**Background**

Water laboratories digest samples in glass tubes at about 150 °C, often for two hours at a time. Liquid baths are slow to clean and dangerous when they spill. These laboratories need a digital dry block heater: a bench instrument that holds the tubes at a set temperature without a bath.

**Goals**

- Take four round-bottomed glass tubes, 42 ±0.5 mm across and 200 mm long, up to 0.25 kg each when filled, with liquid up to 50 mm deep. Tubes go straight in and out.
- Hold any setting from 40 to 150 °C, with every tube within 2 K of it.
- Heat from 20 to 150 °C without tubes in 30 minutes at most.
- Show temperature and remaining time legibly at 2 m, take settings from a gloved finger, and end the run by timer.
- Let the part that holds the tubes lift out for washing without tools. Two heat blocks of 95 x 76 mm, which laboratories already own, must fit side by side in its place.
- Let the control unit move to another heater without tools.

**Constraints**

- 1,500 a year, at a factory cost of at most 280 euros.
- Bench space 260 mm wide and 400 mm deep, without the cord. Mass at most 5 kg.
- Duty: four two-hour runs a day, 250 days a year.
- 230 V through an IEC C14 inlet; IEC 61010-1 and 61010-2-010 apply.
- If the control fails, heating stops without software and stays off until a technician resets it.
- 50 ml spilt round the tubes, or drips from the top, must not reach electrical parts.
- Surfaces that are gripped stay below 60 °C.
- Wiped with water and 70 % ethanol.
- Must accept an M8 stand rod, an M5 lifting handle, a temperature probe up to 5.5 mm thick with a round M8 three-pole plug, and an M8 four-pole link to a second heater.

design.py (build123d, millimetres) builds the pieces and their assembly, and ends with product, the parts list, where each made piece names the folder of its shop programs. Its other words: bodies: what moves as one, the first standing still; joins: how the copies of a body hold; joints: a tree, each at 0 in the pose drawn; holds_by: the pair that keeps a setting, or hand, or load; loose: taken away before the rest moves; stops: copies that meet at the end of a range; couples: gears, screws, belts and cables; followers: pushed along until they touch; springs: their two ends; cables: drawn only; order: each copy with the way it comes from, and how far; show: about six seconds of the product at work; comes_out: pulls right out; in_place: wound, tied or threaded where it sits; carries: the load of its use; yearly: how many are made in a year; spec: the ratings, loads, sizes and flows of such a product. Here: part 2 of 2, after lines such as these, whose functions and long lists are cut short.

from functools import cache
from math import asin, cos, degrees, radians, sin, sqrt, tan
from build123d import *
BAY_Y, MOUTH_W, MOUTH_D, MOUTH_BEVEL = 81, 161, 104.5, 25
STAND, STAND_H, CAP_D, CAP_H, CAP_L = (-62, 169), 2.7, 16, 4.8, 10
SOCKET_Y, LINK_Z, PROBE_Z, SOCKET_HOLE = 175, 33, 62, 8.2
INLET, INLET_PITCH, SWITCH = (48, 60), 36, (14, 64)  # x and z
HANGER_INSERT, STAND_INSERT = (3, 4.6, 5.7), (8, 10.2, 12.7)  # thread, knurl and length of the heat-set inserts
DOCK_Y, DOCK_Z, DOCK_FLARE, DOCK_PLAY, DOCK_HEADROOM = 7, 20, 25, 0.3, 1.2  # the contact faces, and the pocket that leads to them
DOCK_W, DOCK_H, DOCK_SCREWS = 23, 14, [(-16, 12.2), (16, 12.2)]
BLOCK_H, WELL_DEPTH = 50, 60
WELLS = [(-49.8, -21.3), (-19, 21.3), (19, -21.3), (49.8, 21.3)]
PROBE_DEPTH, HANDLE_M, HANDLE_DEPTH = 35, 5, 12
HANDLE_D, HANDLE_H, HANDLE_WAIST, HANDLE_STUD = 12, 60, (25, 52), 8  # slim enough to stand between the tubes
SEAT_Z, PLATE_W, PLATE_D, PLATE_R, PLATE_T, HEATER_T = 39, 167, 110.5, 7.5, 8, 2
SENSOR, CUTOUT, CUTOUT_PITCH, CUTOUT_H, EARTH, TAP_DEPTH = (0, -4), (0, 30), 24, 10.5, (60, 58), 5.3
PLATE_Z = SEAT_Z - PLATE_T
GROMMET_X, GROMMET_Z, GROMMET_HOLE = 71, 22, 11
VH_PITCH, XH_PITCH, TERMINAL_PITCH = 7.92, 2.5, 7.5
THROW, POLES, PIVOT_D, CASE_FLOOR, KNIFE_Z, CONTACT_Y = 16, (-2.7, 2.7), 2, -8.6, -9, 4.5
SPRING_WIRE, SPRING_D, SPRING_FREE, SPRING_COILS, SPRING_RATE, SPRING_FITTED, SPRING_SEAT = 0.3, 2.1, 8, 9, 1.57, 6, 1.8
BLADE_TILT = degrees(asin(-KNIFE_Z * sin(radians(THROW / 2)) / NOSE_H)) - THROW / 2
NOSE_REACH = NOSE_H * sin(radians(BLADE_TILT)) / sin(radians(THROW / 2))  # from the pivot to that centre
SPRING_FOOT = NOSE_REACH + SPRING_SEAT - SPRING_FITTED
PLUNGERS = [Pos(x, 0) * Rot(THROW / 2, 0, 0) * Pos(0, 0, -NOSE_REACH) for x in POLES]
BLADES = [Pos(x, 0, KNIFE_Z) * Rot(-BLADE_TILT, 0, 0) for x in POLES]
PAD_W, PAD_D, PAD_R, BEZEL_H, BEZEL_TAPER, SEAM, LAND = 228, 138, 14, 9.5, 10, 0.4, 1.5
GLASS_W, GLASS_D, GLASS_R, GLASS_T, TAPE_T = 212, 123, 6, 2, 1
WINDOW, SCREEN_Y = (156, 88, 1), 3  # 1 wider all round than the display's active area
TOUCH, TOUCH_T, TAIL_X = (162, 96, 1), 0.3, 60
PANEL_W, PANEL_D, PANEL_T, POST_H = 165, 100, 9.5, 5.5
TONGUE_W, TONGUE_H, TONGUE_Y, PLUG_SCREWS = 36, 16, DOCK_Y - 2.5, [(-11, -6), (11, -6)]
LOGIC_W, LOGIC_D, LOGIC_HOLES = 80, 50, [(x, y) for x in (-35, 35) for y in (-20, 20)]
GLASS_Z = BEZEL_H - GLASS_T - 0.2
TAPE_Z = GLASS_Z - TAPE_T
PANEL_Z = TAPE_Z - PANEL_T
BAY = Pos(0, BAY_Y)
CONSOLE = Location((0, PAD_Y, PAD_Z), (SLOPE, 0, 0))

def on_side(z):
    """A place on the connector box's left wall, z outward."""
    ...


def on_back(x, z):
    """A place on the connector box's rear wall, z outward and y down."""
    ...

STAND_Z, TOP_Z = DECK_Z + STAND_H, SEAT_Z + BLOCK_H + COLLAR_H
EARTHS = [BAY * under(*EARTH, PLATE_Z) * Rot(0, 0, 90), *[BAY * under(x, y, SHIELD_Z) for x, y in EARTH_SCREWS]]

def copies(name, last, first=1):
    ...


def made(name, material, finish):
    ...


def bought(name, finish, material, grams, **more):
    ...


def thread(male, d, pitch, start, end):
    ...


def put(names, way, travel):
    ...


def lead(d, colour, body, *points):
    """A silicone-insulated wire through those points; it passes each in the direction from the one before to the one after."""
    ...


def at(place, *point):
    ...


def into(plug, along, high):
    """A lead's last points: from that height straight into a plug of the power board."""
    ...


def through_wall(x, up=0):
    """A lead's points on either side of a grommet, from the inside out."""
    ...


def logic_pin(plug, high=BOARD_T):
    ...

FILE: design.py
UP, DOWN, REAR, FRONT, LEFT = [0, 0, 1], [0, 0, -1], [0, 1, 0], [0, -1, 0], [-1, 0, 0]
FACE = list(Plane(CONSOLE).z_dir)
BEHIND = [-v for v in FACE]
OUT = list(Plane(on_side(0)).z_dir)
IN = [-v for v in OUT]
inlet, switch, tab_z = on_back(*INLET), on_back(*SWITCH), PLATE_Z - CUTOUT_H - 0.4
CAP_THREAD = thread(True, 8, 1.25, [0, 0, -1], [0, 0, -CAP_L])
HANDLE_GRIP = at(BAY, 0, 0, TOP_Z + sum(HANDLE_WAIST) / 2)  # over the block's centre of mass
BLOCK_N, SWITCH_N = 15.5, 4
SWITCH_UNIT = (f"snap-in rocker switch, double pole, 250 V 6 A, operating force {SWITCH_N} N; in each pole a compression spring "
               f"{SPRING_WIRE} x {SPRING_D} x {SPRING_FREE}, {SPRING_COILS} active coils, free length {SPRING_FREE}, {SPRING_RATE} N/mm")
SWITCH_POLES = [(k, switch * plunger, switch * blade) for k, (plunger, blade) in enumerate(zip(PLUNGERS, BLADES), 1)]
TAPPING, M3X5, M3X8 = {"bought": "TAPPING 2.9x9.5"}, {"bought": "ISO7045 M3x5"}, {"bought": "ISO7045 M3x8"}
CONSOLE_PARTS = ["Wedge base-1", "Bezel-1", "Cover glass-1", "Glass seal-1", "Touch sensor-1", "Dust seal-1", "Display-1", "Console board-1", "Dock plug-1",
                 *copies("Display screw", 4), *copies("Post screw", 4), *copies("Case screw", 4), *copies("Plug screw", 2), *copies("Foot", 8, 5)]

product = {
    "name": "Digital dry block heater, four positions",
    "yearly": 1500,
    "pieces": {
        **made("Housing", "PBT-GF30 V0", "#d9dadd plastic"),
        **made("Base", "PC-ABS V0", "#55585c plastic"),
        **made("Bay liner", "PPS-GF40", "black plastic"),
        **made("Heating plate", "aluminium 6061-T6", "aluminium"),
        **made("Heat shield", "galvanised steel DX51D", "zinc steel"),
        **made("Rim gasket", "foam", "black rubber"),  # self-adhesive closed-cell silicone sponge
        **made("Wall insulation", "felt", "#f0ecdf felt"),  # needled glass-fibre felt
        **made("Floor insulation", "felt", "#f0ecdf felt"),  # needled glass-fibre felt, the two layers squeezed 15 %
        **made("Label", "polyester film", "#55b8f0 plastic"),
        **made("Warning label", "polyester film", "#f5c400 plastic"),
        **made("Power board", "FR4", "green plastic"),
        **made("Wedge base", "PC-ABS V0", "#9a9da1 plastic"),
        **made("Bezel", "PC-ABS V0", "#d9dadd plastic"),
        **made("Cover glass", "soda-lime glass", "#0a0a0c clear"),  # chemically toughened before it is printed
        **made("Glass seal", "foam", "#050505 plastic"),  # double-sided acrylic foam tape, which seals by its bond
        **made("Dust seal", "foam", "#050505 plastic"),
        **made("Console board", "FR4", "green plastic"),
        "Block": {"folder": "block", "material": "aluminium 6061-T6", "finish": "anodised aluminium"},
        "Handle": bought("lifting handle, PPS grip with a stainless steel stud M5 x 8 that ends 10 mm up inside it", "black plastic", "PPS-GF40", 9,
                         threads=[thread(True, HANDLE_M, 0.8, [0, 0, 0], [0, 0, -HANDLE_STUD])]),
        "Cap": bought("slotted pan head screw DIN 85 M8 x 10, polyamide", "#bfc1bd plastic", "PA6", 1.5, threads=[CAP_THREAD]),
        "Plate gasket": bought("O-ring 166 x 2, FKM, 60 Shore A", "black rubber", "rubber FKM", 3),
        "Grommet": bought("silicone grommet 8 x 11 x 14", "black rubber", "silicone", 0.4),
        "Cap washer": bought("EPDM sealing washer 8.2 x 15 x 1.2", "black rubber", "rubber EPDM", 0.2),
        "Heater": bought("silicone heater mat 230 V 200 W", "#b5482a rubber", "silicone", 35),  # ordered to this outline
        "Plate sensor": bought("Pt1000 temperature sensor, class A, in a ring lug", "stainless steel", "stainless steel 304", 0.6),
        "Thermal cut-out": bought("manual-reset bimetal thermal cut-out 190 C +-5 K, 250 V 10 A", "#ece6d6 plastic", "ceramic steatite", 6),
        "Earth lug": bought("earth ring terminal M4", "nickel", "copper", 1),
        "Toothed washer": bought("toothed lock washer DIN 6798 A4.3", "zinc steel", "spring steel", 0.14),
        "Socket washer": bought("toothed lock washer DIN 6798 J8.4", "zinc steel", "spring steel", 0.6),
        "Mains inlet": bought("IEC C14 mains inlet with a fuse 5 x 20 T 1.25 A in each pole", "black plastic", "PA6", 18),
        "Mains switch": bought(SWITCH_UNIT, "black plastic", "PA6", 4),
        "Rocker": bought(SWITCH_UNIT, "black plastic", "PA6", 1),
        "Plunger": bought(SWITCH_UNIT, "white plastic", "PA6", 0.05),
        "Contact blade": bought(SWITCH_UNIT, "silver", "brass C260", 0.11),
        "Plunger spring": bought(SWITCH_UNIT, "steel", "spring steel", 0.04),
        "Link socket": bought("round panel socket M8, 4 poles", "black plastic", "PA6", 4, threads=[thread(True, 8, 0.5, [0, 0, 0], [0, 0, -10])]),
        "Probe socket": bought("round panel socket M8, 3 poles", "black plastic", "PA6", 3, threads=[thread(True, 8, 0.5, [0, 0, 0], [0, 0, -10])]),
        "Dock socket": bought("magnetic docking connector socket, 4 poles 2 A", "black plastic", "PBT-GF30", 6),
        "Dock plug": bought("magnetic docking connector plug with spring pins, 4 poles 2 A, holds 12 N", "black plastic", "PBT-GF30", 8,
                            threads=[thread(False, 3, 0.5, [x, y, 6], [x, y, -1]) for x, y in PLUG_SCREWS]),
        "Touch sensor": bought("self-adhesive capacitive touch film, 7 inch, its controller set for 2 mm glass and gloves", "clear", "PET", 7),
        "Display": bought("7 inch backlit TFT display with touch port, serial, 5 V 2.5 W", "#24357d plastic", "glass", 230,
                          threads=[thread(False, 3, 0.5, [x, y, -POST_H], [x, y, 0]) for x, y in LOGIC_HOLES]),
        **{name: bought(f"knurled heat-set insert M{d} x {length}", "brass", "brass C360", grams, threads=[thread(False, d, pitch, [0, 0, 0], [0, 0, -length])])
           for name, (d, _, length), pitch, grams in (("Stand insert", STAND_INSERT, 1.25, 2.5), ("Hanger insert", HANGER_INSERT, 0.5, 0.3))},
        "Socket nut": bought("panel nut M8 x 0.5, sold with the socket", "nickel", "brass C360", 2, threads=[thread(False, 8, 0.5, [0, 0, 0], [0, 0, 2.5])]),
        "Clinch nut": {"bought": "CLINCH M3"},
        "Earth nut": {"bought": "CLINCH M4"},
        "Stand-off": {"bought": "STANDOFF M3x8"},
        "Earth screw": {"bought": "ISO7045 M4x8"},
        "Inlet screw": {"bought": "ISO7045 M3x10"},
        "Inlet nut": {"bought": "ISO10511 M3"},
        "Plate screw": M3X5, "Post screw": M3X5,
        "Liner screw": M3X8, "Ear screw": M3X8, "Hanger screw": M3X8, "Board screw": M3X8, "Floor screw": M3X8, "Plug screw": M3X8,
        "Dock screw": TAPPING, "Base screw": TAPPING, "Display screw": TAPPING, "Case screw": TAPPING,
        "Foot": {"bought": "FOOT 12x3"},
    },
    "bodies": {"module": ["Housing-1"], "block": ["Block-1", "Handle-1"], "console": CONSOLE_PARTS, "rocker": ["Rocker-1", *copies("Plunger spring", 2)], "cap": ["Cap-1"],
               **{f"{body} {k}": [f"{name}-{k}"] for body, name in (("plunger", "Plunger"), ("blade", "Contact blade")) for k in (1, 2)}},
    "joins": [
        *[[name, "Housing-1", "press"] for name in ["Stand insert-1", *copies("Hanger insert", 4)]],  # knurled and heat-set
        *[[name, "Heat shield-1", "press"] for name in copies("Clinch nut", 8) + copies("Earth nut", 2) + copies("Stand-off", 5)],
        *[[name, "Base-1", "glue"] for name in copies("Foot", 4)],
        *[[name, "Wedge base-1", "glue"] for name in copies("Foot", 8, 5)],
        ["Label-1", "Housing-1", "glue"], ["Warning label-1", "Housing-1", "glue"], ["Rim gasket-1", "Housing-1", "glue"], ["Mains switch-1", "Housing-1", "snap"],
        ["Heater-1", "Heating plate-1", "glue"],  # with silicone adhesive for 250 C
        *[["Glass seal-1", name, "glue"] for name in ("Bezel-1", "Cover glass-1")],
        ["Touch sensor-1", "Cover glass-1", "glue"], ["Dust seal-1", "Display-1", "glue"],
    ],
    "joints": [
        {"name": "lift", "type": "slide", "on": "module", "moves": "block", "at": [0, BAY_Y, SEAT_Z], "axis": UP, "range": [0, 60], "loose": True},
        {"name": "dock", "type": "slide", "on": "module", "moves": "console", "at": [0, 0, DOCK_Z], "axis": FRONT, "range": [0, 20], "loose": True},
        {"name": "power", "type": "hinge", "on": "module", "moves": "rocker", "at": at(switch, 0, 0, 0), "axis": LEFT, "range": [0, THROW],
         "holds_by": ["Plunger-1", "Contact blade-1"]},
        *[{"name": f"plunger {k}", "type": "slide", "on": "rocker", "moves": f"plunger {k}", "at": at(plunger, 0, 0, NOSE_REACH), "axis": list(Plane(plunger).z_dir),
           "range": [0, 0.3]} for k, plunger, _ in SWITCH_POLES],
        *[{"name": f"blade {k}", "type": "hinge", "on": "module", "moves": f"blade {k}", "at": at(blade, 0, 0, 0), "axis": [1, 0, 0], "range": [0, 2 * BLADE_TILT]}
          for k, _, blade in SWITCH_POLES],
        {"name": "cap", "type": "screw", "on": "module", "moves": "cap", "at": [*STAND, STAND_Z], "axis": UP, "pitch": 1.25, "range": [0, 2700], "comes_out": True},
    ],
    "stops": [{"joint": "power", "at": end, "between": ["Contact blade-1", "Mains switch-1"]} for end in (0, THROW)],
    "couples": [{"follows": f"blade {k}", "drive": "power", "ratio": 2 * BLADE_TILT / THROW, "between": [f"Contact blade-{k}", f"Plunger-{k}"]} for k in (1, 2)],
    "followers": [{"joint": f"plunger {k}", "between": [f"Plunger-{k}", f"Contact blade-{k}"], "toward": -1} for k in (1, 2)],
    "springs": [{"copy": f"Plunger spring-{k}", "from": ["rocker", at(plunger, 0, 0, SPRING_FOOT + SPRING_FITTED)], "to": [f"plunger {k}", at(plunger, 0, 0, SPRING_FOOT)]}
                for k, plunger, _ in SWITCH_POLES],
    "cables": [
        lead(2, "brown", "module", at(inlet, 7, -3.5, -24), (51, 162.5, 59), (36, 163, 58), (24, 165, 66), at(switch, 4.5, -4.5, -17)),
        lead(2, "blue", "module", at(inlet, -7, -3.5, -24), (36, 163, 67), (22, 163, 73), (11, 166, 72), at(switch, -4.5, -4.5, -17)),
        lead(2, "brown", "module", at(switch, 4.5, 4.5, -17), (22, 169, 58), (29, 169, 50), (35, 169, 41), (41, 179, 31), *into("mains", 0, 27)),
        lead(2, "blue", "module", at(switch, -4.5, 4.5, -17), (12, 166, 59), (26, 165, 55), (38, 166, 42), (47, 179, 31), *into("mains", VH_PITCH, 27)),
        lead(2.5, "green", "module", at(inlet, 0, -7.5, -24), (54, 162, 70), (64, 164, 63), (66, 174, 40), (63, 168, 12), (60, 156, 9), at(EARTHS[1], 0, -13, 1.5)),
        lead(2.5, "green", "module", at(EARTHS[2], 0, -13, 1.5), (75, 153, 11), (75, 154, 17), *through_wall(GROMMET_X + 1.5, -1.5)[::-1], (77, 139, 26), at(EARTHS[0], 0, -13, 1.5)),
        lead(2, "brown", "module", at(BAY, 15, CUTOUT[1], tab_z), (30, 114, 21), (58, 119, 22), (67, 130, 22), *through_wall(GROMMET_X - 2), (68, 162, 29), (69, 162, 39), (66, 158, 43.5), *into("heater", 0, 5)),
        lead(2, "brown", "module", at(BAY, -15, CUTOUT[1], tab_z), (-20, 109, 22), (-17, 104, 25), at(BAY, -12, CUTOUT[1] - 8, PLATE_Z - HEATER_T)),
        lead(2, "blue", "module", at(BAY, 12, CUTOUT[1] + 10, PLATE_Z - HEATER_T), (25, 122, 24), (55, 123, 24), (68, 131, 24), *through_wall(GROMMET_X + 0.5, 2), (71, 157, 31), (66, 158, 36),
             *into("heater", TERMINAL_PITCH, 5)),
        *[lead(1, colour, "module", at(BAY, -12, SENSOR[1] + 0.6 - 1.2 * k, PLATE_Z - 1.5), (-16, 78 - 2 * k, 25), (-30, 78 - 2 * k, 22), (-64 - k, 79 - 2 * k, 22), (-70 - 2 * k, 92, 22),
               *through_wall(1 - GROMMET_X - 2 * k), (-67 - 2 * k, 165, 25), *into("sensor", (1 - k) * XH_PITCH, 16)) for k, colour in enumerate(("red", "white"))],
        *[lead(1, colour, "module", at(on_side(PROBE_Z), 0, 2 * k - 1, -14), (-58, 175 + 2 * k, 60), (-32 + 2 * k, 180, 32), *into("probe", k * XH_PITCH, 22)) for k, colour in enumerate(("yellow", "black"))],
        lead(3.5, "grey", "module", at(on_side(LINK_Z), 0, 0, -14), (-56, 178, 34), *into("link", 2 * XH_PITCH, 21)),
        lead(3.5, "grey", "module", (0, DOCK_Y + 5, DOCK_Z - DOCK_H / 2), (-1, 13.5, 9), (-6, 21, 8), (-10, 40, 8), (-10, 140, 8), (-11, 158, 9), (-24, 178, 12), *into("dock", 1.5 * XH_PITCH, 22)),
        lead(3.5, "grey", "console", (0, -11, DOCK_Z), (0, -25, 19), (0, -37, 17), (0, -48, 15), (-10, -75, 15), logic_pin("dock", 14), logic_pin("dock")),
        lead(0.3, "grey", "console", *[at(CONSOLE, TAIL_X, y, z) for y, z in ((-45, GLASS_Z - 0.2), (-47.2, GLASS_Z - 0.4), (-48, TAPE_Z - 1.5), (-48, PANEL_Z - 1), (-42, PANEL_Z - 2), (-32, PANEL_Z - 1))]),
        lead(3, "grey", "console", logic_pin("display"), logic_pin("display", 15), at(CONSOLE, 20, 6, -27), at(CONSOLE, 58, 0, -20), at(CONSOLE, 60, 0, PANEL_Z - 7)),
    ],
    "order": [
        put("Housing-1", UP, 10),
        put("Stand insert-1", UP, 20), put(copies("Hanger insert", 4), DOWN, 90),
        put("Mains inlet-1", REAR, 35), put(copies("Inlet screw", 2), REAR, 20), put(copies("Inlet nut", 2), FRONT, 8),
        put(["Mains switch-1", "Rocker-1", *copies("Plunger", 2), *copies("Plunger spring", 2), *copies("Contact blade", 2)], REAR, 30),
        put(["Link socket-1", "Probe socket-1"], OUT, 40), put(copies("Socket washer", 2), IN, 15), put(copies("Socket nut", 2), IN, 15),
        put("Rim gasket-1", DOWN, 95),
        {"group": "bay", "steps": [
            put("Heating plate-1", UP, 10), put("Heater-1", DOWN, 10),
            put(["Plate sensor-1", "Thermal cut-out-1", "Earth lug-1"], DOWN, 20), put("Toothed washer-1", DOWN, 10),
            put([*copies("Plate screw", 3), "Earth screw-1"], DOWN, 20),
            put("Plate gasket-1", UP, 10), put("Bay liner-1", UP, 10), put(copies("Liner screw", 6), UP, 60),
            {"put": ["Wall insulation-1"], "in_place": "wound"}]},
        {"group": "hot unit", "steps": [
            put("Heat shield-1", UP, 10), put(copies("Clinch nut", 4) + copies("Earth nut", 2), UP, 70), put(copies("Clinch nut", 8, 5), DOWN, 10),
            put(copies("Stand-off", 5), FRONT, 15), put(copies("Grommet", 2), REAR, 15),
            *[put(name, UP, 70) for name in copies("Floor insulation", 2)], put("@bay", UP, 70), put(copies("Ear screw", 4), UP, 20),
            put("Power board-1", REAR, 15), put(copies("Board screw", 5), REAR, 35)]},
        put("@hot unit", DOWN, 90), put(copies("Hanger screw", 4), DOWN, 90),
        *[put(copies(name, 3, 2), DOWN, 20) for name in ("Earth lug", "Toothed washer", "Earth screw")],
        {"group": "base", "steps": [put("Base-1", UP, 10), put("Dock socket-1", UP, 25), put(copies("Dock screw", 2), UP, 30), put(copies("Foot", 4), DOWN, 10)]},
        put("@base", DOWN, 35), put(copies("Base screw", 2) + copies("Floor screw", 4), DOWN, 20),
        put(["Label-1", "Warning label-1", "Cap washer-1"], UP, 10), put("Cap-1", UP, 20),
        {"group": "pane", "steps": [put("Cover glass-1", FACE, 10), put("Touch sensor-1", BEHIND, 10)]},
        {"group": "panel", "steps": [put("Display-1", FACE, 10), put("Dust seal-1", FACE, 10)]},
        {"group": "screen", "steps": [
            put("Bezel-1", FACE, 10), put("Glass seal-1", FACE, 10), put("@pane", FACE, 10),
            put("@panel", BEHIND, 25), put(copies("Display screw", 4), BEHIND, 20),
            put("Console board-1", BEHIND, 15), put(copies("Post screw", 4), BEHIND, 15)]},
        {"group": "console", "steps": [
            put("Wedge base-1", UP, 10), put("Dock plug-1", REAR, 20), put(copies("Plug screw", 2), UP, 15), put(copies("Foot", 8, 5), DOWN, 10),
            put("@screen", FACE, 40), put(copies("Case screw", 4), BEHIND, 40)]},
        put("@console", FRONT, 20), put("Block-1", UP, 60), put("Handle-1", UP, 20),
    ],
    "show": [{"move": {"lift": 60, "dock": 20}, "seconds": 1.5}, {"move": {"lift": 0}, "seconds": 1.2}, {"move": {"dock": 0}, "seconds": 0.8},
             {"move": {"power": THROW}, "seconds": 0.5}, {"light": True, "seconds": 2}],
    "carries": [{"on": ["Block-1"], "newtons": 12}],
    "spec": {
        "size": [228, 350, 169], "grams": 4100, "volts": 230, "watts": 200, "hot": {"Heater-1": 190, "Heating plate-1": 175}, "range_c": [25, 165], "meets": ["water", "ethanol"],
        "mates": [["Block-1", "M5"], ["Stand insert-1", "M8"]],
        "acts": [
            {"act": "dock console", "joint": "dock", "from": 20, "to": 0, "grip": "Bezel-1", "at": at(CONSOLE, 0, -PAD_D / 2, 4), "hold": "Housing-1",
             "by": ["the connector's magnets and contact springs", "feet on the bench"], "curve": [[20, 5], [5, 5], [2, 2], [0, -7]], "source": "usual"},
            {"act": "plug in mains cord", "mate": "IEC C13 connector", "grip": "Mains inlet-1", "at": at(inlet, 0, -5.5, 2.5), "hold": "Housing-1",
             "by": ["contact springs"], "curve": [[0, 0], [5, 10], [8, 35], [17, 30]], "source": "usual"},
            {"act": "seat block", "joint": "lift", "from": 60, "to": 0, "grip": "Handle-1", "at": HANDLE_GRIP, "hold": "Housing-1",
             "by": ["weight"], "curve": [[60, -BLOCK_N], [0, -BLOCK_N]], "source": "worked"},
            {"act": "tube into hole", "mate": "reaction tube 42 x 200", "grip": "Block-1", "at": at(BAY, *WELLS[0], TOP_Z), "hold": "Housing-1",
             "by": ["weight"], "curve": [[0, -1.5], [WELL_DEPTH, -1.5]], "source": "worked"},
            {"act": "switch on", "joint": "power", "from": 0, "to": THROW, "grip": "Rocker-1", "at": at(switch, 0, 6, 4.7), "hold": "Housing-1",
             "by": [*copies("Plunger spring", 2), *[[f"Plunger-{k}", f"Contact blade-{k}"] for k in (1, 2)]],
             "curve": [[0, SWITCH_N], [4, 2.2], [8, 0.7], [12, -0.5], [THROW, -1.6]], "source": "worked"},
            {"act": "tap touch key", "mate": "fingertip", "grip": "Cover glass-1", "at": at(CONSOLE, 62, SCREEN_Y, GLASS_Z + GLASS_T), "hold": "Wedge base-1",
             "by": ["rigid glass"], "curve": [[0, 0], [0.1, 1]], "source": "usual"},
            {"act": "tube from hole", "mate": "reaction tube 42 x 200", "grip": "Block-1", "at": at(BAY, *WELLS[0], TOP_Z), "hold": "Housing-1",
             "by": ["weight"], "curve": [[0, 1.5], [WELL_DEPTH, 1.5]], "source": "worked"},
            {"act": "lift", "joint": "lift", "from": 0, "to": 60, "grip": "Handle-1", "at": HANDLE_GRIP, "hold": "Housing-1",
             "by": ["weight"], "curve": [[0, BLOCK_N], [60, BLOCK_N]], "source": "worked"},
            {"act": "undo stand cap", "joint": "cap", "from": 0, "to": 2700, "grip": "Cap-1", "at": [*STAND, STAND_Z + 3], "hold": "Housing-1",
             "by": [["Cap-1", "Cap washer-1"]], "curve": [[0, 300], [60, 5], [2700, 2]], "source": "worked"},
        ],
    },
}
